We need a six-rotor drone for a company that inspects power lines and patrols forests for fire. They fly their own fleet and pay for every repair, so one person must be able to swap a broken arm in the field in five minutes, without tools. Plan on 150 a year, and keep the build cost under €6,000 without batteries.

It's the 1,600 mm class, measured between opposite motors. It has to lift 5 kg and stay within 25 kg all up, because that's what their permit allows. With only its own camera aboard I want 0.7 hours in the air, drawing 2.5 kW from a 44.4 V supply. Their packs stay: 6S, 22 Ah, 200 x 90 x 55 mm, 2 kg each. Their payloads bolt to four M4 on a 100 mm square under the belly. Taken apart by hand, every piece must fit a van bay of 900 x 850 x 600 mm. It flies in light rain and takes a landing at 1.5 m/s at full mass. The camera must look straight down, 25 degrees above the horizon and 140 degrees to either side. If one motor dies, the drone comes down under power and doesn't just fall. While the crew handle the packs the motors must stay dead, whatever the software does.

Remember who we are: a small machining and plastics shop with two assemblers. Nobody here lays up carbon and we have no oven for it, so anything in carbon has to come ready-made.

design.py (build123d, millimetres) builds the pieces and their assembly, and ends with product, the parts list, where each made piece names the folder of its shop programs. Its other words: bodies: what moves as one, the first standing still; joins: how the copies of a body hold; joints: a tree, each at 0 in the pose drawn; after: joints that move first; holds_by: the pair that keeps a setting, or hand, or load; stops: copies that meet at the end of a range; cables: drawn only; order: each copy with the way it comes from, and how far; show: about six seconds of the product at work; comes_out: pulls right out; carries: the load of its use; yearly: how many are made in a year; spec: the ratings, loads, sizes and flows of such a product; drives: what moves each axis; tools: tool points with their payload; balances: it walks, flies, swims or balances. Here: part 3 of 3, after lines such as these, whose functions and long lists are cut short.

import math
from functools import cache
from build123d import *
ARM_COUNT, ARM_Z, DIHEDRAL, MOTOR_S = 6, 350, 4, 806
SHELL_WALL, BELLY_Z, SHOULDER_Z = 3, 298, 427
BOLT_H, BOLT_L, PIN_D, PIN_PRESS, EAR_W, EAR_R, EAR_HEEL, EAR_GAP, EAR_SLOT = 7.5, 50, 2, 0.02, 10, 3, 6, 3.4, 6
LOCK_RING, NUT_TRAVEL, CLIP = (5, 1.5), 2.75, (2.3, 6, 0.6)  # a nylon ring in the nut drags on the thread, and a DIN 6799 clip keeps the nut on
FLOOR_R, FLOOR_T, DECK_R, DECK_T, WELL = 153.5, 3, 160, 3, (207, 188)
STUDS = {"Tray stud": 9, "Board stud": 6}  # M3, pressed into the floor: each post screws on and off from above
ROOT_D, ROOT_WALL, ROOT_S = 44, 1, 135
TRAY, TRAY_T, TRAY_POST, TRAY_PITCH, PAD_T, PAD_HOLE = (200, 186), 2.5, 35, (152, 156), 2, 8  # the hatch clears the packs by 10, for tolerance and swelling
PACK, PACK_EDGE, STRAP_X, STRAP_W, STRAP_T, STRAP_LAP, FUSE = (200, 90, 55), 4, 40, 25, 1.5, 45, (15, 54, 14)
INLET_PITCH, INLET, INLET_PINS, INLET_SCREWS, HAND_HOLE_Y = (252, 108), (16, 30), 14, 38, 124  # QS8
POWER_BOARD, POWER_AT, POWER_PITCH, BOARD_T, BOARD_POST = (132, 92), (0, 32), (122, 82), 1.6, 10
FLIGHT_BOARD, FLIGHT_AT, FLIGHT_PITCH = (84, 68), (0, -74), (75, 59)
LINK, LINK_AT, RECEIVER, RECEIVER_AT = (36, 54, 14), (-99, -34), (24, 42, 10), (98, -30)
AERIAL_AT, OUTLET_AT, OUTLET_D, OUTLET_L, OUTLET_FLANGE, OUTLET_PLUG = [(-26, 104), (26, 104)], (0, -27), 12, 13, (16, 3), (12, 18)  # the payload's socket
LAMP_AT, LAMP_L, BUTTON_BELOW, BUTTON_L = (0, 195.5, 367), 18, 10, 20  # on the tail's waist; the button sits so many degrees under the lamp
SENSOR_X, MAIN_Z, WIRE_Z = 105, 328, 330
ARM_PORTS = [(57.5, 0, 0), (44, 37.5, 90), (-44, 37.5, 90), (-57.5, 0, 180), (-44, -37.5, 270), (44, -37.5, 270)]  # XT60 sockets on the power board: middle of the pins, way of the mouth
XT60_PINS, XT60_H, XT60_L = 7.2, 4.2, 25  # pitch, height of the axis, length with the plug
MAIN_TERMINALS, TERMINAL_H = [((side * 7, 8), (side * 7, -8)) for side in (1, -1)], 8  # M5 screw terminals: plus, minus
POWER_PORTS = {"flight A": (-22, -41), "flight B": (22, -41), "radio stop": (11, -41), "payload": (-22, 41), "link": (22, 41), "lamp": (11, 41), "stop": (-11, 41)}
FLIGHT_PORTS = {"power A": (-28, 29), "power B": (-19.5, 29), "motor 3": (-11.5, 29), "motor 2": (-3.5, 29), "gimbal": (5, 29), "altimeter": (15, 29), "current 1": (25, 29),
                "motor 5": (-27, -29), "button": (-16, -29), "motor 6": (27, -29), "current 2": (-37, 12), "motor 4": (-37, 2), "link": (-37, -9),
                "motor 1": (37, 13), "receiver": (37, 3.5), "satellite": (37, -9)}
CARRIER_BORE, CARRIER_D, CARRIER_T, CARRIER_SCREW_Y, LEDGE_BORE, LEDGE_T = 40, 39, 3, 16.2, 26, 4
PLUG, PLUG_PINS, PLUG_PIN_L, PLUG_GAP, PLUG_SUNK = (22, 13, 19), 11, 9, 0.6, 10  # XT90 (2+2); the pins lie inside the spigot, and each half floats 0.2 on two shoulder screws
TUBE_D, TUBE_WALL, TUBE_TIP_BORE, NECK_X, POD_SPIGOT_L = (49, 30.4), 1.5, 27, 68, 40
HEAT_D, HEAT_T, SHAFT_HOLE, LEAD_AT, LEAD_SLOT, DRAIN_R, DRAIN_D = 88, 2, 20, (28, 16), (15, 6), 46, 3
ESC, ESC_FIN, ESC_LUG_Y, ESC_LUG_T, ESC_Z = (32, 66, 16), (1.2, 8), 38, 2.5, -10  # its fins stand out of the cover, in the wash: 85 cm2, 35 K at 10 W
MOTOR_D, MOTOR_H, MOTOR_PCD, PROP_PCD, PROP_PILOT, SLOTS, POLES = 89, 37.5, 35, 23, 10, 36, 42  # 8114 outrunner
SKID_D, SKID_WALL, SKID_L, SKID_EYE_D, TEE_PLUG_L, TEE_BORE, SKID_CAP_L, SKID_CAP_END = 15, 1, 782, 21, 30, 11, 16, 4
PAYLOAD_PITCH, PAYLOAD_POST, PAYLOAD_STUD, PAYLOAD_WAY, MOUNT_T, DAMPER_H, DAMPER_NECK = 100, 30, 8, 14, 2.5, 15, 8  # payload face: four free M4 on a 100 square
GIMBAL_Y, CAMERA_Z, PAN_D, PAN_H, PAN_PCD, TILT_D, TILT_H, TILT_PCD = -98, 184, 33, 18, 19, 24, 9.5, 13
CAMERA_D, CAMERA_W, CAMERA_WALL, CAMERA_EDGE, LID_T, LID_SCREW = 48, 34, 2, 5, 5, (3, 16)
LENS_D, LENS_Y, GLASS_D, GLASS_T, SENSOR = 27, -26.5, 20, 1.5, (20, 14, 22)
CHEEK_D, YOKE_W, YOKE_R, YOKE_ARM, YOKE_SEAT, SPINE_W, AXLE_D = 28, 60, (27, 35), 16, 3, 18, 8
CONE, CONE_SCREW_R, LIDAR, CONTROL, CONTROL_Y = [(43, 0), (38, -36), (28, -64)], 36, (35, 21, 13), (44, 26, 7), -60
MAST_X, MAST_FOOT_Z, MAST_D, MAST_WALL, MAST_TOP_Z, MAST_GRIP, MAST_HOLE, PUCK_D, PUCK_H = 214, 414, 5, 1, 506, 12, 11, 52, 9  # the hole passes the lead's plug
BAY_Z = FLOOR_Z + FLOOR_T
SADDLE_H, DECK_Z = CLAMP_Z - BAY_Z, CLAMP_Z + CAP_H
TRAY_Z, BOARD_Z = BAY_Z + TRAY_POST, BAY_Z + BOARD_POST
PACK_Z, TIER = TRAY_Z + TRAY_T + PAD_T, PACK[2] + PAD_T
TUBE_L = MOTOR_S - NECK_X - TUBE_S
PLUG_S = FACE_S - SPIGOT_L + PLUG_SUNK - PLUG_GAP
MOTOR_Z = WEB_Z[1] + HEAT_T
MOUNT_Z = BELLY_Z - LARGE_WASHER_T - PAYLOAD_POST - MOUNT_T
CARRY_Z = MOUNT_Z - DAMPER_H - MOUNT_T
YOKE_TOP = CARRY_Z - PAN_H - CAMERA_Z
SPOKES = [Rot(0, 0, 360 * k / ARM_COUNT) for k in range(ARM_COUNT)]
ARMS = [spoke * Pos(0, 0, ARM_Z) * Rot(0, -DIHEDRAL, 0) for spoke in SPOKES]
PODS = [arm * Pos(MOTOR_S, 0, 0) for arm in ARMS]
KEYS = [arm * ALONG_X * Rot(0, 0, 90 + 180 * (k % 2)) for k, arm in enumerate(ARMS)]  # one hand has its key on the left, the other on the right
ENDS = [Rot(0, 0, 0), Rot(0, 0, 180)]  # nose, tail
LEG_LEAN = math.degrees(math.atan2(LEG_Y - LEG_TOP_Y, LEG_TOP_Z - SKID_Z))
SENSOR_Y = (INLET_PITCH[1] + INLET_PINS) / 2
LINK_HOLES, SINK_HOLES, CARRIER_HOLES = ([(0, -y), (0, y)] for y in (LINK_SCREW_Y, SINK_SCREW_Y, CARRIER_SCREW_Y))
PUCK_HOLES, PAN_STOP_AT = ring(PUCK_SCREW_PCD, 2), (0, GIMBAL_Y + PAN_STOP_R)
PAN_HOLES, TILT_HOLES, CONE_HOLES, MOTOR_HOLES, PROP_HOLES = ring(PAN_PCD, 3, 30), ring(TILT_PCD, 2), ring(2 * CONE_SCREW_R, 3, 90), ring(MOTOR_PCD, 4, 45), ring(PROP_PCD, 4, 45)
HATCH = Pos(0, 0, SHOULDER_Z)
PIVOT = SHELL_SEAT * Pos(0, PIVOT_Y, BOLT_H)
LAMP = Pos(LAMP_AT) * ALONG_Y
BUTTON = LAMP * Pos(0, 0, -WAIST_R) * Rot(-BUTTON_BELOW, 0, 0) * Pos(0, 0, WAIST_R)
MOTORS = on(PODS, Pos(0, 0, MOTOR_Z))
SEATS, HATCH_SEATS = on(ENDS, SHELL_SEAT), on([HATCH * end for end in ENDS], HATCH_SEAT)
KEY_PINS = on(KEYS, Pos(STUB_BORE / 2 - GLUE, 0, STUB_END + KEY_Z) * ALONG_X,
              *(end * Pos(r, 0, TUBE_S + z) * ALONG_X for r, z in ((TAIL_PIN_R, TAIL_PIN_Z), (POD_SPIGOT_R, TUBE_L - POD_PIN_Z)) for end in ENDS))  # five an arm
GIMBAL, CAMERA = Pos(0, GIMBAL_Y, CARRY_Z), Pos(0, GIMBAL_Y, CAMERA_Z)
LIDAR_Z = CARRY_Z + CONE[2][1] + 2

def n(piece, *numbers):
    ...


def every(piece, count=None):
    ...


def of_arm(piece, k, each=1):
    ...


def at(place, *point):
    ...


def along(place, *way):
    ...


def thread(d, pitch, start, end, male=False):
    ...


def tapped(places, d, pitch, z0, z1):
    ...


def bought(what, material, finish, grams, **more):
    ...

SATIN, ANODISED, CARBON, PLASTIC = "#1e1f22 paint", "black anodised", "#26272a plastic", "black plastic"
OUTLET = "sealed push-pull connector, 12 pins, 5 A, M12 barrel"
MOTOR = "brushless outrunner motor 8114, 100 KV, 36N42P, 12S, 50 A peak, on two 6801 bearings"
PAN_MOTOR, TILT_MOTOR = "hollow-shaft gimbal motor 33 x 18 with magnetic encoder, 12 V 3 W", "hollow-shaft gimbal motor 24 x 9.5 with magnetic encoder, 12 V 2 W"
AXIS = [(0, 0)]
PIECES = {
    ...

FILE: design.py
    "Belly sleeve": bought("compression limiter for M5, 8 x 6", "stainless steel", "stainless steel", 1.3),
    "Carrier screw": bought("shoulder screw 3 x 3, M2.5", "stainless steel", "stainless steel", 0.6, threads=[thread(2.5, 0.45, (0, 0, 0), (0, 0, -LEDGE_T), True)]),
    **{name: bought(f"flush-head broaching stud for laminate, M3 x {length}", "stainless steel", "stainless steel", grams, threads=[thread(3, 0.5, (0, 0, FLOOR_T), (0, 0, length), True)])
       for (name, length), grams in zip(STUDS.items(), (0.6, 0.4))},
    "Payload stud": bought("hexagon standoff M4 x 8, male-female, stainless", "stainless steel", "stainless steel", 2.7,
                           threads=[thread(4, 0.7, (0, 0, 0), (0, 0, PAYLOAD_STUD), True), *tapped(AXIS, 4, 0.7, -PAYLOAD_STUD, -1.5)]),
    "Pan stop": bought("round standoff 4.5 x 20, tapped M2.5", "aluminium", ANODISED, 0.8, threads=tapped(AXIS, 2.5, 0.45, 0, -6)),
    "Nut locking ring": bought("nylon locking ring for M3, 5 x 1.5, bore 2.6 as sold", "PA6", PLASTIC, 0.02),
    "Payload washer": bought("large washer ISO7093 M4, 12 x 1", "stainless steel", "stainless steel", 0.8),
    "Saddle washer": bought("large washer ISO7093 M5, 15 x 1", "stainless steel", "stainless steel", 1.2),
    "Vent membrane": bought("self-adhesive vent membrane, 10 mm", "polyester", PLASTIC, 0.1),
    "Swing bolt": bought("swing bolt M3 x 50, eye 2 mm, grooved for a clip", "stainless steel", "stainless steel", 3, threads=[thread(3, 0.5, (0, 20 - BOLT_L, 0), (0, -BOLT_L, 0), True)]),
    "Tray post": bought("hexagon standoff M3 x 35, female-female, 5.5 across flats, aluminium", "aluminium", ANODISED, 2.2, threads=tapped(AXIS, 3, 0.5, 0, 8) + tapped(AXIS, 3, 0.5, TRAY_POST, TRAY_POST - 8)),
    "Board post": bought("hexagon standoff M3 x 10, female-female, 5.5 across flats, brass", "brass", "brass", 1.7, threads=tapped(AXIS, 3, 0.5, 0, BOARD_POST)),
    "Payload post": bought("aluminium hexagon spacer M4, 30 long, tapped at both ends", "aluminium", ANODISED, 3, threads=tapped(AXIS, 4, 0.7, 0, 10) + tapped(AXIS, 4, 0.7, PAYLOAD_POST, PAYLOAD_POST - 10)),
    "Rubber post": bought("anti-vibration board mount 8 x 10, M3 inserts at both ends", "rubber", "black rubber", 1.2, threads=tapped(AXIS, 3, 0.5, 0, 4) + tapped(AXIS, 3, 0.5, BOARD_POST, BOARD_POST - 4)),
    "Data link": bought("data and video link air unit, 2.4 GHz, 12 V 6 W", "aluminium", "dark grey paint", 55, threads=tapped(LINK_HOLES, 3, 0.5, 0, 5)),
    "Control receiver": bought("radio control receiver, 900 MHz, serial output and one switched output, 5 V 0.5 W", "ABS", PLASTIC, 12),
    "Current sensor": bought("Hall current sensor, 200 A, 12 mm window, 5 V", "PBT", "blue plastic", 14),
    "Aerial": bought("stub aerial with M6 bulkhead base", "ABS", PLASTIC, 8, threads=[thread(6, 0.75, (0, 0, 0), (0, 0, -12), True)]),
    "Payload socket": bought(OUTLET + ", panel socket", "brass", "nickel", 9, threads=[thread(OUTLET_D, 1, (0, 0, 0), (0, 0, OUTLET_L), True)]),
    "Payload plug": bought(OUTLET + ", cable plug", "brass", PLASTIC, 10),
    "Tail lamp": bought("LED tail lamp, M8 barrel, 12 V 0.3 W", "PC", "red plastic", 4, threads=[thread(8, 0.75, (0, 0, 0), (0, 0, -LAMP_L), True)]),
    "Arming button": bought("sealed latching stop and arming button with ring lamp, two poles, M12 barrel, 2 A", "stainless steel", "stainless steel", 10, threads=[thread(12, 1, (0, 0, 0), (0, 0, -BUTTON_L), True)]),
    "Battery pack": bought("semi-solid lithium pack 6S 22.2 V 22 Ah, 220 A peak, whose protection board balances it and reads its thermistor", "lithium pouch cells in sleeve", "#30486e plastic", 2000),
    "Edge trim": bought("sponge rubber edge trim for a 3 mm panel, 150 long", "rubber", "black rubber", 4),
    "Side trim": bought("sponge rubber edge trim for a 3 mm panel, 50 long", "rubber", "black rubber", 1.4),
    "Main fuse": bought("MIDI fuse 150 A 58 V in a covered in-line holder", "PA6", PLASTIC, 20),
    "Battery strap": bought("loop tape 25 x 410", "webbing", "#b02820 plastic", 9, flexible=True), "Closing strap": bought("hook tape 25 x 280", "webbing", "#b02820 plastic", 6, flexible=True),
    "Battery inlet": bought("QS8 panel connector, 180 A, 300 A peak", "PA6", PLASTIC, 22, threads=tapped([(0, -INLET_SCREWS / 2), (0, INLET_SCREWS / 2)], 3, 0.5, 0, -4)),
    "Battery plug": bought("QS8-S anti-spark connector, 180 A, 300 A peak", "PA6", PLASTIC, 18),
    "Body connector": bought("XT90 (2+2) connector, female, 90 A", "PA6", "yellow plastic", 8), "Arm connector": bought("XT90 (2+2) connector, male, 90 A", "PA6", "yellow plastic", 8),
    "Speed controller": bought("potted brushless speed controller in a finned case, 6S to 14S, 100 V transistors, 80 A, sensorless, opto-isolated input", "aluminium", "dark grey paint", 72),
    "Motor base": bought(MOTOR, "aluminium 7075", ANODISED, 42, threads=tapped(MOTOR_HOLES, 4, 0.7, 0, 6.5)),
    "Motor stator": bought(MOTOR, "silicon steel", "blackened steel", 92), "Motor windings": bought(MOTOR, "copper", "copper", 68),
    "Motor bearing outer ring": bought(MOTOR, "bearing steel", "steel", 4), "Motor bearing inner ring": bought(MOTOR, "bearing steel", "steel", 2),
    "Motor magnets": bought(MOTOR, "neodymium", "nickel", 42), "Motor bell": bought(MOTOR, "aluminium and steel", ANODISED, 84, threads=tapped(PROP_HOLES, 3, 0.5, MOTOR_H, MOTOR_H - 7)),
    "Skid cap": bought("rubber end cap for 15 mm tube", "rubber", "black rubber", 3),
    "Damper": bought("silicone gimbal damper ball 17 x 15, for 8 mm holes", "silicone", "#39414c plastic", 2.5),
    "Gimbal controller": bought("two-axis brushless gimbal controller, 12 V 6 W", "ABS", PLASTIC, 14),
    "Altimeter": bought("laser altimeter module, 40 m, 5 V 0.5 W", "ABS", PLASTIC, 10),
    "Pan stator": bought(PAN_MOTOR, "aluminium", ANODISED, 20, threads=tapped(PAN_HOLES, 2.5, 0.45, 0, 3.6)), "Pan rotor": bought(PAN_MOTOR, "aluminium", ANODISED, 22, threads=tapped(PAN_HOLES, 2.5, 0.45, 0, 3.6)),
    "Tilt stator": bought(TILT_MOTOR, "aluminium", ANODISED, 8, threads=tapped(TILT_HOLES, 2, 0.4, 0, 3.6)), "Tilt rotor": bought(TILT_MOTOR, "aluminium", ANODISED, 9, threads=tapped(TILT_HOLES, 2, 0.4, 0, 3.6)),
    "Camera module": bought("4K camera module with M12 lens and inertial sensor, 5 V 1.5 W", "aluminium", PLASTIC, 16),
    "Camera window": bought("coated glass window 20 x 1.5", "glass", "#2c2140 plastic", 1.2),
    "Satellite receiver": bought("GNSS receiver and compass, 52 mm puck with a socket in its base, 5 V 0.5 W", "ABS", "white plastic", 24, threads=tapped(PUCK_HOLES, 2.5, 0.45, 0, 5)),
}

ARM_NUMBERS = range(ARM_COUNT)
ZP, ZM, XP, XM, YP, YM = (0, 0, 1), (0, 0, -1), (1, 0, 0), (-1, 0, 0), (0, 1, 0), (0, -1, 0)


def propeller(k):
    return f"Propeller {'CW' if k % 2 else 'CCW'}-{k // 2 + 1}"


def rotor(k):
    return of_arm("Motor bell", k) + of_arm("Motor magnets", k) + of_arm("Motor bearing inner ring", k, 2)


def bonds(k):
    """Toughened epoxy on abraded and primed faces."""
    one = lambda piece: f"{piece}-{k + 1}"
    (inner, outer), pins = of_arm("Plug carrier", k, 2), of_arm("Key pin", k, 5)
    pairs = [(one("Arm socket"), "Shell-1"), (one("Root tube"), one("Arm socket")), (one("Body connector"), inner), (one("Arm connector"), outer), (one("Arm tube"), one("Arm spigot")),
             (one("Motor pod"), one("Arm tube")), (one("Heat plate"), one("Motor pod")), *((pin, one("Motor pod")) for pin in pins[3:])]
    return [[a, b, "glue"] for a, b in pairs] + [[pin, one(seat), "press"] for pin, seat in zip(pins, ("Arm socket", "Arm spigot", "Arm spigot"))]

def put(names, way=None, travel=60, **more):
    return {"put": [names] if isinstance(names, str) else names, **({"from": way, "travel": travel} if way else {}), **more}


def group(name, steps, way, travel):
    return [{"group": name, "steps": steps}, put("@" + name, way, travel)]


def connector_steps(k, side, piece, way):
    """A connector in its carrier goes in at the mouth, and comes out there for changing."""
    return [*group(f"{piece.lower()} {k + 1}", [put(of_arm("Plug carrier", k, 2)[side]), put(of_arm(piece, k), way, 30)], way, 70),
            put(of_arm("Carrier screw", k, 4)[2 * side:2 * side + 2], way, 60)]


def pin_steps(k, *numbers):
    return [put(f"Key pin-{5 * k + i}", along(KEY_PINS[5 * k + i - 1], *ZP), 20) for i in numbers]


def root_steps(k):
    out, inward = along(ARMS[k], *XP), along(ARMS[k], *XM)
    return [*group(f"root {k + 1}", [put(of_arm("Arm socket", k)), put(of_arm("Root tube", k), inward)], out, 190), *pin_steps(k, 1), *connector_steps(k, 0, "Body connector", out)]


def arm_steps(k):
    out, inward, up, down = (along(ARMS[k], *way) for way in (XP, XM, ZP, ZM))
    one = lambda piece, each=1: of_arm(piece, k, each)
    motor = one("Motor base") + one("Motor stator") + one("Motor windings") + one("Motor bearing outer ring", 2) + rotor(k)
    return group(f"arm {k + 1}", [
        put(one("Arm spigot")), put(one("Spigot seal"), inward, 40), put(one("Arm tube"), out), *pin_steps(k, 2, 3),
        *group(f"collar {k + 1}", [put(one("Arm collar")), put(one("Collar drag ring"), out, 20)], out, TUBE_L + 30), put(one("Motor pod"), out), *pin_steps(k, 4, 5), *connector_steps(k, 1, "Arm connector", inward),
        put(one("Heat plate"), up, 30), put(motor, up, 30), put(one("Motor sleeve", 4), down, 45), put(one("Motor screw", 4), down, 45), put(one("Speed controller"), down, 30), put(one("Controller screw", 2), down, 35),
        put(one("Pod cover"), down, 20), put(one("Cover screw", 3), down, 35)], out, 70)


def propeller_steps(k):
    up = along(ARMS[k], *ZP)
    return [put(propeller(k), up, 40), put(of_arm("Propeller plate", k), up, 20), put(of_arm("Propeller screw", k, 4), up, 25)]


def fitting_steps(k, seat, piece):
    """A fitting outside the wall, its backing plate inside, four screws."""
    return [put(f"Backing plate-{k + 1}", along(seat, *ZM), 30), put(piece, along(seat, *ZP), 30), put(of_arm("Fitting screw", k, 4), along(seat, *ZP), 20)]


def latch_steps(k):
    out, down = along(SEATS[k - 1], *ZP), along(SEATS[k - 1], *YM)
    return [put(f"Swing bolt-{k}", out, 20), put(f"Pivot pin-{k}", XP, 20), *group(f"nut {k}", [put(f"Thumb nut-{k}"), put(f"Nut locking ring-{k}", down, 10)], down, 15),
            put(f"Nut clip-{k}", along(ENDS[k - 1], *XM), 15)]


ORDER = [
    put("Shell-1"), *fitting_steps(0, SEATS[0], "Latch keeper-1"), *fitting_steps(1, SEATS[1], "Latch keeper-2"),
    put("Tail lamp-1", YP, 30), put("Lamp nut-1", path=[[0, -80, 0], [0, 0, 100]]),
    put("Arming button-1", along(BUTTON, *ZP), 30), put("Button nut-1", path=[along(BUTTON, 0, 0, -80), [0, 0, 100]]),
    *group("avionics", [
        put("Floor plate-1"), put(every("Tray stud", 6) + every("Board stud", 8), ZM, 15), put(every("Tray post", 6) + every("Board post", 4) + every("Rubber post", 4), ZP, 20),
        put(["Control receiver-1", *every("Current sensor", 2), *every("Main fuse", 2)], ZP)], ZP, 160),
    put(every("Belly sleeve", 12) + every("Payload sleeve", 4), ZP, 150), put(every("Payload top screw"), ZP, 150), put(every("Payload washer", 4), ZM, 20), put(every("Payload post", 4), ZM, 20),
    *group("link", [put("Link heat sink-1"), put("Data link-1", ZP, 20), put(every("Link screw"), ZM, 25)], ZM, 40), put(every("Heat sink screw"), ZP, 150),
    put("Payload socket-1", ZM, 30), put("Socket nut-1", ZP, 150), put(["Power board-1", "Flight board-1"], ZP, 150), put(every("Board screw"), ZP, 150),
    put(every("Aerial", 2), ZM, 30), put(every("Aerial nut", 2), ZP, 150), put(every("Root saddle", 6), ZP, 150), put(every("Saddle washer", 8), ZM, 20), put(every("Saddle screw"), ZM, 30),
    put(every("Leg shoe", 2), ZM, 30), put(every("Leg bolt"), ZM, 40),
    *(step for k in ARM_NUMBERS for step in root_steps(k)), put(every("Root cap", 6), ZP, 100),
    *group("mast", [put("Mast head-1"), put("Mast-1", ZM, 20), put("Mast foot-1", ZM, 20), put("Satellite receiver-1", ZP, 10), put(every("Receiver screw"), ZM, 15)], ZP, 40),
    *group("deck", [put("Deck-1"), put(every("Battery inlet", 4), ZM, 20), put(every("Inlet screw"), ZP, 20)], ZP, 90),
    put(every("Clamp screw"), ZP, 100), *group("tray", [put("Battery tray-1"), put(every("Battery strap", 2), ZM, 130)], ZP, 110), put(every("Tray screw"), ZP, 110),
    *(put(f"{trim}-{k}", path=[along(end, *way), [0, 0, 80]]) for trim, way in (("Edge trim", (-12, 0, 0)), ("Side trim", (0, -12, 0))) for k, end in enumerate(ENDS, 1)),
    *group("gear", [
        put("Leg arch-1"), put(n("Skid tee", 1, 2), along(Rot(-LEG_LEAN, 0, 0), *ZM)), put(every("Skid", 2), YM, SKID_L),
        *group("rear arch", [put("Leg arch-2"), put(n("Skid tee", 3, 4), along(Rot(LEG_LEAN, 0, 0), *ZM))], YP, SKID_L / 2),
        put(n("Skid cap", 1, 3), YP, 30), put(n("Skid cap", 2, 4), YM, 30)], ZM, 120),
    put(every("Leg cap", 4), ZM, 20), put(every("Leg cap screw"), ZM, 30), put("Payload plate-1", ZM, 40), put(every("Payload stud", 4), ZM, 20), put(every("Damper", 4), ZM, 20),
    *group("gimbal", [
        put("Gimbal plate-1"), put("Pan stop-1", ZM, 20), put(every("Pan stop screw"), ZP, 20), put("Gimbal controller-1", ZP, 20), put(["Pan stator-1", "Pan rotor-1"], ZM, 20), put(every("Pan stator screw"), ZP, 20),
        put("Camera yoke-1", ZM, 20), put(every("Pan rotor screw"), ZM, 70),
        *group("camera", [put("Camera shell-1"), put("Camera window-1", YM, 10), put(["Tilt stator-1", "Tilt rotor-1"], XP, 10), put(every("Tilt rotor screw"), XM, 45),
                          put("Camera module-1", XM, 35), put("Camera lid-1", XM, 10), put(every("Lid screw"), XM, 20)], YM, 60),
        put(every("Tilt stator screw"), XP, 15), put(["Tilt bearing outer ring-1", "Tilt bearing inner ring-1"], XM, 15), put("Tilt axle-1", XM, 30),
        *group("altimeter", [put("Altimeter housing-1"), put("Altimeter-1", ZP, 80)], ZM, 20), put(every("Altimeter screw"), ZP, 20)], ZM, 40),
    put("Payload plug-1", path=[[0, 0, -8.5], [160, 0, 0]]),
    *(step for k in ARM_NUMBERS for step in arm_steps(k)),
    *(step for k in (1, 3, 2, 4) for step in group(f"pack {k}", [put(f"Battery pack-{k}"), put(f"Battery pad-{k}", ZM, 10)], ZP, 120)),
    put(every("Closing strap", 2), ZP), put(every("Battery plug", 4), ZP),
    *group("hatch", [put("Hatch-1"), put("Crown vent-1", ZP, 20), put("Vent nut-1", ZM, 70), put("Vent membrane-1", ZM, 60),
                     *fitting_steps(2, HATCH_SEATS[0], "Hatch bracket-1"), *fitting_steps(3, HATCH_SEATS[1], "Hatch bracket-2"), put("Hatch gasket-1", ZM, 20)], ZP, 60),
    *(step for k in (1, 2) for step in latch_steps(k)),
    *(step for k in ARM_NUMBERS for step in propeller_steps(k)),
]


def cable(d, colour, *corners):
    """A cable through corners (x, y, z) on the frame or (body, x, y, z), each bent at over three diameters."""
    bodies, points = [c[0] if len(c) == 4 else "frame" for c in corners], [Vector(c[-3:]) for c in corners]
    ways = [(b - a).normalized() for a, b in zip(points, points[1:])]
    through = [(bodies[0], points[0], ways[0])]
    for body, point, before, after in zip(bodies[1:], points[1:], ways, ways[1:]):
        reach = max(3.3 * d * math.tan(math.radians(before.get_angle(after) / 2)), 1)
        through += [(body, point - before * reach, before), (body, point + after * reach, after)]
    through.append((bodies[-1], points[-1], ways[-1]))
    return {"d": d, "finish": colour + " rubber", "through": [[body, tuple(point), tuple(way)] for body, point, way in through]}


def cores(d, colours, *corners):
    """Single cores laid side by side along one way."""
    shifts = [(k - (len(colours) - 1) / 2) * 0.75 * d for k in range(len(colours))]
    return [cable(d, colour, *((*c[:-3], *(v + shift for v in c[-3:])) for c in corners)) for colour, shift in zip(colours, shifts)]


def pad(point, z, board_at=POWER_AT):
    """From a pad or socket on a board, straight up to z."""
    x, y = point[0] + board_at[0], point[1] + board_at[1]
    return [(x, y, BOARD_Z + BOARD_T), (x, y, z)]


def port(name, z=WIRE_Z - 2):
    return pad(FLIGHT_PORTS[name], z, FLIGHT_AT)


def arm_cables(k):
    key, pod, low, ends, hand = KEYS[k], PODS[k], ESC_Z - ESC[2] / 2, (PLUG_S - PLUG[2], PLUG_S + PLUG_GAP + PLUG[2]), (-1) ** k
    inward = lambda y, z, rise: [at(SPOKES[k], TRAY[0] / 2 + 10, hand * y, rise), at(ARMS[k], ROOT_S + 2, hand * y, -8), at(key, y, z, ends[0] - 30), at(key, y, z, ends[0])]
    outward = lambda y, z: [at(key, y, z, ends[1]), at(key, y * 0.7, z, MOTOR_S - NECK_X - 80), at(key, y * 0.7, z, MOTOR_S - NECK_X + 12), at(pod, -34, hand * y, low + z / 2), at(pod, -ESC[0] / 2, hand * y, low + z / 2)]
    x, y, turn = ARM_PORTS[k]
    socket, runs = Pos(POWER_AT[0] + x, POWER_AT[1] + y, BOARD_Z + BOARD_T + XT60_H) * Rot(0, 0, turn), []
    for colour, side in (("red", 1), ("black", -1)):  # plus lies on the side of the key
        plug = [at(socket, run, side * XT60_PINS / 2, 0) for run in (0, XT60_L + 4)]
        way = inward(side * PLUG_PINS / 2, 0, WIRE_Z + 2)[1 if plug[1][1] > TRAY[1] / 2 else 0:]  # behind the tray it rises at once
        runs += [cable(4, colour, *plug, *way), cable(4, colour, *outward(side * PLUG_PINS / 2, 0))]
    runs += [cable(2, "white", *port(f"motor {k + 1}", WIRE_Z + 2), *inward(0, 3.5, WIRE_Z + 2)), cable(2, "white", *outward(0, 3.5))]
    for colour, y in (("blue", -4), ("yellow", 0), ("black", 4)):
        runs.append(cable(3, colour, at(pod, ESC[0] / 2, LEAD_AT[1] + y, low), at(pod, LEAD_AT[0], LEAD_AT[1] + y, low), at(pod, LEAD_AT[0], LEAD_AT[1] + y, MOTOR_Z)))
    return runs


def supply_cables(side):
    """One string of two packs: their leads, the fused link between them and the two mains."""
    x, y, pin, low, top = side * INLET_PITCH[0] / 2, INLET_PITCH[1] / 2, INLET_PINS / 2, DECK_Z - 12, DECK_Z + 23
    plus, minus = ((POWER_AT[0] + u, POWER_AT[1] + v, BOARD_Z + BOARD_T + TERMINAL_H + 3) for u, v in MAIN_TERMINALS[side < 0])
    end, lower, upper = side * PACK[0] / 2, PACK_Z + 50, PACK_Z + TIER + 47
    runs = [cable(6, "red", (x, y + pin, low), (x, y + pin, MAIN_Z), (side * 85, y + pin, MAIN_Z), plus), cable(6, "black", (x, -y - pin, low), (x, -y - pin, MAIN_Z), minus),
            *(cable(6, "blue", (x, way * (y - pin), low), (x, way * (y - pin), BAY_Z + FUSE[2] / 2), (x, way * FUSE[1] / 2, BAY_Z + FUSE[2] / 2)) for way in (1, -1))]
    for colour, way in zip(("red", "black")[::side], (1, -1)):
        runs.append(cable(5, colour, (end, side * (15 + 4 * way), lower), (end + side * 19, side * (15 + 4 * way), lower), (end + side * 19, side * (15 + 4 * way), top + 25 + 3 * way), (x, side * (y + way * pin), top + 25 + 3 * way), (x, side * (y + way * pin), top)))
        runs.append(cable(5, colour, (end, side * (way * pin - y), upper), (x, side * (way * pin - y), upper), (x, side * (way * pin - y), top)))
    return runs


def to_outlet(i, j):
    """Down to a pin of the payload socket."""
    x, y = OUTLET_AT[0] + 1.5 * i, OUTLET_AT[1] + 1.5 * j
    return [(x, y, WIRE_Z - 2), (x, y, BELLY_Z + OUTLET_L)]


def from_plug(i, j, z):
    x, y = OUTLET_AT[0] + 1.5 * i, OUTLET_AT[1] + 1.5 * j
    return [(x, y, BELLY_Z - OUTLET_FLANGE[1] - OUTLET_PLUG[1]), (x, y, z)]


def on_link(y, z=WIRE_Z - 2):
    """Down to a socket in the data link's lid."""
    return [(LINK_AT[0] + 10, LINK_AT[1] + y, height) for height in (z, BELLY_Z + LINK[2])]


def on_receiver(y):
    return [(RECEIVER_AT[0], RECEIVER_AT[1] + y, height) for height in (WIRE_Z - 2, BAY_Z + RECEIVER[2])]


def through_pan(dx):
    z = CARRY_Z + MOUNT_T + 4.5
    return [(dx, CONTROL_Y - CONTROL[1] / 2, z), (dx, GIMBAL_Y, z), ("pan", dx, GIMBAL_Y, CAMERA_Z + YOKE_TOP - 6.5), ("pan", dx, GIMBAL_Y + 24, CAMERA_Z + YOKE_TOP - 6.5)]


def down_yoke(side):
    """Down the back of the spine, round the fork and into the middle of a cheek."""
    back, out = YOKE_R[1] + 1.5, side * (YOKE_W / 2 + 4.2)
    return [("pan", x, GIMBAL_Y + y, CAMERA_Z + z) for x, y, z in ((side * 4, back, 18), (side * 8, back, 0), (side * 24, back, 0), (out, 20, 0), (out, 0, 0))]


PAIR, PHASES = ("red", "black"), ("black",) * 4  # three phases and the encoder's lead
CONTROL_IN = (CONTROL_Y + CONTROL[1] / 2, CARRY_Z + MOUNT_T + 4)
RADIO_Z = BAY_Z + 5

# Supply rails
#   44.4 V (50.4 full), 56 A in hover, 300 A for seconds at full thrust: two strings of two 6S 22 Ah packs, each with a 150 A fuse between its packs, anti-spark plugs,
#     8 AWG mains through the Hall sensors, ring lugs on the power board's M5 terminals. Each arm has its own 60 A fuse, two switch transistors in series and XT60 plug there.
#   12 V 1 A, twice, from the power board: payload socket (gimbal controller with camera); data link and tail lamp.
#   5 V 1 A, twice, by two leads: flight board (diode-ORed, 3.3 V on board). Receiver, satellite receiver, altimeter and Hall sensors hang behind current limiters of their own.
# Motors 1 to 6: each its 80 A controller in the pod, by three 14 AWG phases; 12 AWG pair from the power board and opto-isolated signal pair from port "motor n", through the arm's connector.
#   They have no encoder and no brake: the controller times and brakes them from their back-EMF.
# Pan and tilt motors with their encoders: gimbal controller, through the hollow pan shaft. Camera: through the tilt axle and the pan shaft to the controller, then by the payload socket to the data link.
# Stop: the latching button at the tail turns off the first transistor of every arm on the power board, the receiver's switched output the second, with the flight board in neither path.
#   So the arms stay dead while the packs go in and until the pilot has walked clear. The button's second pole and its lamp go to the flight board.
CABLES = [
    *(run for k in ARM_NUMBERS for run in arm_cables(k)), *supply_cables(1), *supply_cables(-1),
    *(cable(2.4, "grey", *pad(POWER_PORTS[f"flight {rail}"], WIRE_Z - 2), *port(f"power {rail}")[::-1]) for rail in "AB"),
    cable(2, "red", *pad(POWER_PORTS["payload"], WIRE_Z + 2), *to_outlet(1, 1)), cable(2, "red", *from_plug(1, 1, CONTROL_IN[1]), (6, *CONTROL_IN)),
    cable(2, "grey", *port("gimbal"), *to_outlet(1, -1)), cable(2, "grey", *from_plug(1, -1, CONTROL_IN[1]), (1, *CONTROL_IN)),
    cable(2, "blue", *on_link(8)[::-1], *to_outlet(-1, -1)), cable(2, "blue", *from_plug(-1, -1, CONTROL_IN[1]), (-6, *CONTROL_IN)),
    cable(2, "grey", *port("altimeter"), *to_outlet(-1, 1)), cable(2, "grey", *from_plug(-1, 1, MOUNT_Z + 4), (0, 0, CARRY_Z - 10), (0, 0, LIDAR_Z + LIDAR[2])),
    cable(2, "red", *pad(POWER_PORTS["link"], WIRE_Z + 2), (-60, LINK_AT[1] + 20, WIRE_Z + 2), *on_link(20, WIRE_Z + 2)), cable(2, "grey", *port("link"), *on_link(-18)),
    *cores(1.2, PAIR, *pad(POWER_PORTS["lamp"], WIRE_Z), (14, 112, WIRE_Z), (0, 155, LAMP_AT[2]), at(LAMP, 0, 0, -LAMP_L)),
    *cores(1, (*PAIR, "white"), *port("receiver"), *on_receiver(-14)), *cores(1, ("yellow", "black"), *pad(POWER_PORTS["radio stop"], WIRE_Z - 2), *on_receiver(14)),
    *cores(1.2, (*PAIR, "white"), *port("button", MAIN_Z + 2), (-6, 120, MAIN_Z + 2), at(BUTTON, 0, 0, -2 * BUTTON_L), at(BUTTON, 0, 0, -BUTTON_L)),
    *cores(1.2, ("yellow", "black"), *pad(POWER_PORTS["stop"], WIRE_Z), (-11, 120, WIRE_Z), at(BUTTON, -3.5, 0, -2 * BUTTON_L), at(BUTTON, -3.5, 0, -BUTTON_L)),
    *(cable(2, "grey", *port(f"current {k}", WIRE_Z - 4), (side * 88, -8, WIRE_Z - 4), (side * 88, SENSOR_Y, RADIO_Z), (side * (SENSOR_X - 4), SENSOR_Y, RADIO_Z)) for k, side in ((1, 1), (2, -1))),
    *(cable(1.8, "black", (x, y, RADIO_Z), (x, 20, RADIO_Z), (math.copysign(94, x), 34, RADIO_Z + 4), (math.copysign(84, x), 90, RADIO_Z + 15), (*aerial, RADIO_Z + 15), (*aerial, BELLY_Z + 12))
      for x, y, aerial in ((LINK_AT[0], LINK_AT[1] + LINK[1] / 2, AERIAL_AT[0]), (RECEIVER_AT[0], RECEIVER_AT[1] + RECEIVER[1] / 2, AERIAL_AT[1]))),
    cable(2.2, "black", *port("satellite"), (100, -88, WIRE_Z - 2), (146, -80, WIRE_Z + 8), (182, -28, 380), (MAST_X - 16, -7, 388.6), (MAST_X, 0, 388.6), (MAST_X, 0, MAST_TOP_Z)),
    *cores(0.6, PHASES, (3, CONTROL_Y - CONTROL[1] / 2, CARRY_Z + MOUNT_T + 4.5), (3, GIMBAL_Y - 1, CARRY_Z + MOUNT_T + 4.5), (3, GIMBAL_Y - 1, CARRY_Z)),
    *cores(0.6, PHASES, *through_pan(1), *down_yoke(1), ("pan", CAMERA_W / 2 + TILT_H, GIMBAL_Y, CAMERA_Z)),
    cable(1.2, "black", *through_pan(-1), *down_yoke(-1), ("camera", -SENSOR[0] / 2, GIMBAL_Y, CAMERA_Z)),
]

TAPED = [*((unit, "Floor plate-1") for unit in ("Control receiver-1", *every("Current sensor", 2), *every("Main fuse", 2))), ("Gimbal controller-1", "Gimbal plate-1"),
         ("Altimeter-1", "Altimeter housing-1"), ("Camera module-1", "Camera shell-1")]
RETAINED = [("Tilt axle-1", "Camera lid-1"), ("Tilt bearing outer ring-1", "Camera yoke-1")]
GLUED = [("Floor plate-1", "Shell-1"), ("Hatch gasket-1", "Hatch-1"), ("Crown vent-1", "Hatch-1"), ("Vent membrane-1", "Crown vent-1"), ("Camera window-1", "Camera shell-1"),
         ("Mast foot-1", "Shell-1"), ("Mast-1", "Mast foot-1"), ("Mast head-1", "Mast-1"), ("Link heat sink-1", "Shell-1"),
         *((trim, "Deck-1") for trim in every("Edge trim", 2) + every("Side trim", 2)), *((sleeve, "Floor plate-1") for sleeve in every("Belly sleeve", 12)),
         *zip(every("Battery pad", 4), every("Battery pack", 4)), *((strap, "Battery tray-1") for strap in every("Battery strap", 2)), *zip(every("Nut locking ring", 2), every("Thumb nut", 2)),
         *((f"Skid tee-{k + 1}", f"Leg arch-{k // 2 + 1}") for k in range(4)), *((f"Skid tee-{k}", f"Skid-{skid}") for k, skid in ((1, 1), (2, 2), (3, 2), (4, 1))),
         *((f"Skid cap-{k + 1}", f"Skid-{k // 2 + 1}") for k in range(4))]
PLUGGED = [*zip(every("Battery plug", 4), every("Battery inlet", 4)), ("Payload plug-1", "Payload socket-1")]
NUT_RANGE = NUT_TRAVEL / 0.5 * 360
LATCHES, UNDONE = ((1, "nose"), (2, "tail")), 5 * 360  # five turns take a nut's nose out of its fork
SPIN = lambda turns: {f"rotor {k + 1}": 360 * turns for k in ARM_NUMBERS}
PEAK_THRUST = 135  # newtons a rotor, at full throttle on full packs

product = {
    "name": "Hexacopter with moulded shell, 1600 mm",
    "yearly": 150,
    "pieces": PIECES,
    # Each arm comes off by its collar for transport; here the arms count as part of the frame
    "bodies": {
        "frame": ["Shell-1"],
        **{f"rotor {k + 1}": [*rotor(k), propeller(k), *of_arm("Propeller plate", k), *of_arm("Propeller screw", k, 4)] for k in ARM_NUMBERS},
        "pan": ["Pan rotor-1", "Camera yoke-1", "Tilt stator-1", "Tilt bearing outer ring-1", *every("Pan rotor screw"), *every("Tilt stator screw")],
        "camera": ["Tilt rotor-1", "Camera shell-1", "Camera lid-1", "Camera module-1", "Camera window-1", "Tilt axle-1", "Tilt bearing inner ring-1", *every("Tilt rotor screw"), *every("Lid screw")],
        "hatch": ["Hatch-1", "Hatch gasket-1", "Crown vent-1", "Vent nut-1", "Vent membrane-1", *every("Hatch bracket", 2), *every("Pivot pin", 2), *n("Backing plate", 3, 4), *every("Fitting screw")[8:]],
        **{f"{end} latch": [f"Swing bolt-{k}", f"Nut clip-{k}"] for k, end in LATCHES},
        **{f"{end} nut": [f"Thumb nut-{k}", f"Nut locking ring-{k}"] for k, end in LATCHES},
    },
    "joins": [*([a, b, "glue"] for a, b in GLUED + TAPED + RETAINED), *(join for k in ARM_NUMBERS for join in bonds(k)),
              *([f"Pivot pin-{k}", f"Hatch bracket-{k}", "press"] for k in (1, 2)), *([stud, "Floor plate-1", "press"] for stud in every("Tray stud", 6) + every("Board stud", 8)),
              *([plug, socket, "press"] for plug, socket in PLUGGED),  # their sprung contacts hold them, and a hand pulls them out
              *([damper, holder, "snap"] for damper in every("Damper", 4) for holder in ("Payload plate-1", "Gimbal plate-1")),
              *([f"Closing strap-{k}", f"Battery strap-{k}", "tie"] for k in (1, 2)),
              # The upper packs lie on the lower ones by their non-slip pads; straps drawn to 60 N hold them there against 7 g
              ["Battery pad-2", "Battery pack-3", "rests"], ["Battery pad-4", "Battery pack-1", "rests"]],
    "joints": [
        *({"name": f"rotor {k + 1}", "type": "hinge", "on": "frame", "moves": f"rotor {k + 1}", "at": at(MOTORS[k], 0, 0, 0), "axis": along(PODS[k], *(ZM if k % 2 else ZP))} for k in ARM_NUMBERS),
        {"name": "pan", "type": "hinge", "on": "frame", "moves": "pan", "at": at(GIMBAL, 0, 0, -PAN_H / 2), "axis": ZP, "range": [-160, 160]},
        {"name": "tilt", "type": "hinge", "on": "pan", "moves": "camera", "at": at(CAMERA, 0, 0, 0), "axis": XM, "range": [-90, 30]},
        # With both latches swung up, a hand lifts the hatch off
        {"name": "hatch", "type": "slide", "on": "frame", "moves": "hatch", "at": at(HATCH, 0, 0, 0), "axis": ZP, "range": [0, 80], "comes_out": True, "holds_by": "hand",
         "after": {f"{end} {piece}": value for _, end in LATCHES for piece, value in (("nut", UNDONE), ("latch", 60))}},
        *({"name": f"{end} latch", "type": "hinge", "on": "hatch", "moves": f"{end} latch", "at": at(ENDS[k - 1] * PIVOT, 0, 0, 0), "axis": along(ENDS[k - 1], *XM), "range": [0, 228],
           "after": {f"{end} nut": UNDONE}, "holds_by": [f"Thumb nut-{k}", f"Latch keeper-{k}"]} for k, end in LATCHES),
        *({"name": f"{end} nut", "type": "screw", "on": f"{end} latch", "moves": f"{end} nut", "at": at(SEATS[k - 1], 0, 0, BOLT_H), "axis": along(SEATS[k - 1], *YM), "pitch": 0.5,
           "range": [0, NUT_RANGE]} for k, end in LATCHES),
    ],
    "stops": [{"joint": "hatch", "at": 0, "between": ["Hatch-1", "Shell-1"]}, *({"joint": f"{end} latch", "at": 0, "between": [f"Swing bolt-{k}", f"Latch keeper-{k}"]} for k, end in LATCHES),
              *({"joint": f"{end} nut", "at": NUT_RANGE, "between": [f"Thumb nut-{k}", f"Nut clip-{k}"]} for k, end in LATCHES)],
    "drives": [*({"joint": f"rotor {k + 1}", "by": [f"Motor base-{k + 1}", f"Motor bell-{k + 1}"], "rated": 2.4, "peak": 4.7, "speed": 24000} for k in ARM_NUMBERS),
               {"joint": "pan", "by": ["Pan stator-1", "Pan rotor-1"], "rated": 0.035, "peak": 0.07, "speed": 60},
               {"joint": "tilt", "by": ["Tilt stator-1", "Tilt rotor-1"], "rated": 0.012, "peak": 0.025, "speed": 60}],
    # A payload bolts to the four studs under the payload plate, on spacers beside the gimbal or in its place, and plugs into the payload socket
    "tools": [{"on": "Payload plate-1", "at": [0, 0, MOUNT_Z], "payload_kg": 5}],
    "balances": True,
    "cables": CABLES,
    "order": ORDER,
    "show": [{"move": SPIN(1), "seconds": 1.2}, {"move": {**SPIN(4), "pan": 100, "tilt": -45}, "seconds": 1.7, "steady": True},
             {"move": {**SPIN(9), "pan": -100, "tilt": -90}, "seconds": 2.4, "steady": True}, {"move": {**SPIN(12), "pan": 0, "tilt": 0}, "seconds": 1.7, "steady": True}],
    "carries": [{"on": ["Payload plate-1"], "newtons": 50}],
    "spec": {"grams": 19000, "volts": 44.4, "watts": 2500, "run_hours": 0.7,
             "loads": [{"on": f"Motor pod-{k + 1}", "newtons": PEAK_THRUST, "way": along(PODS[k], *ZP), "at": at(MOTORS[k], 0, 0, 0)} for k in (0, 1)]},
}
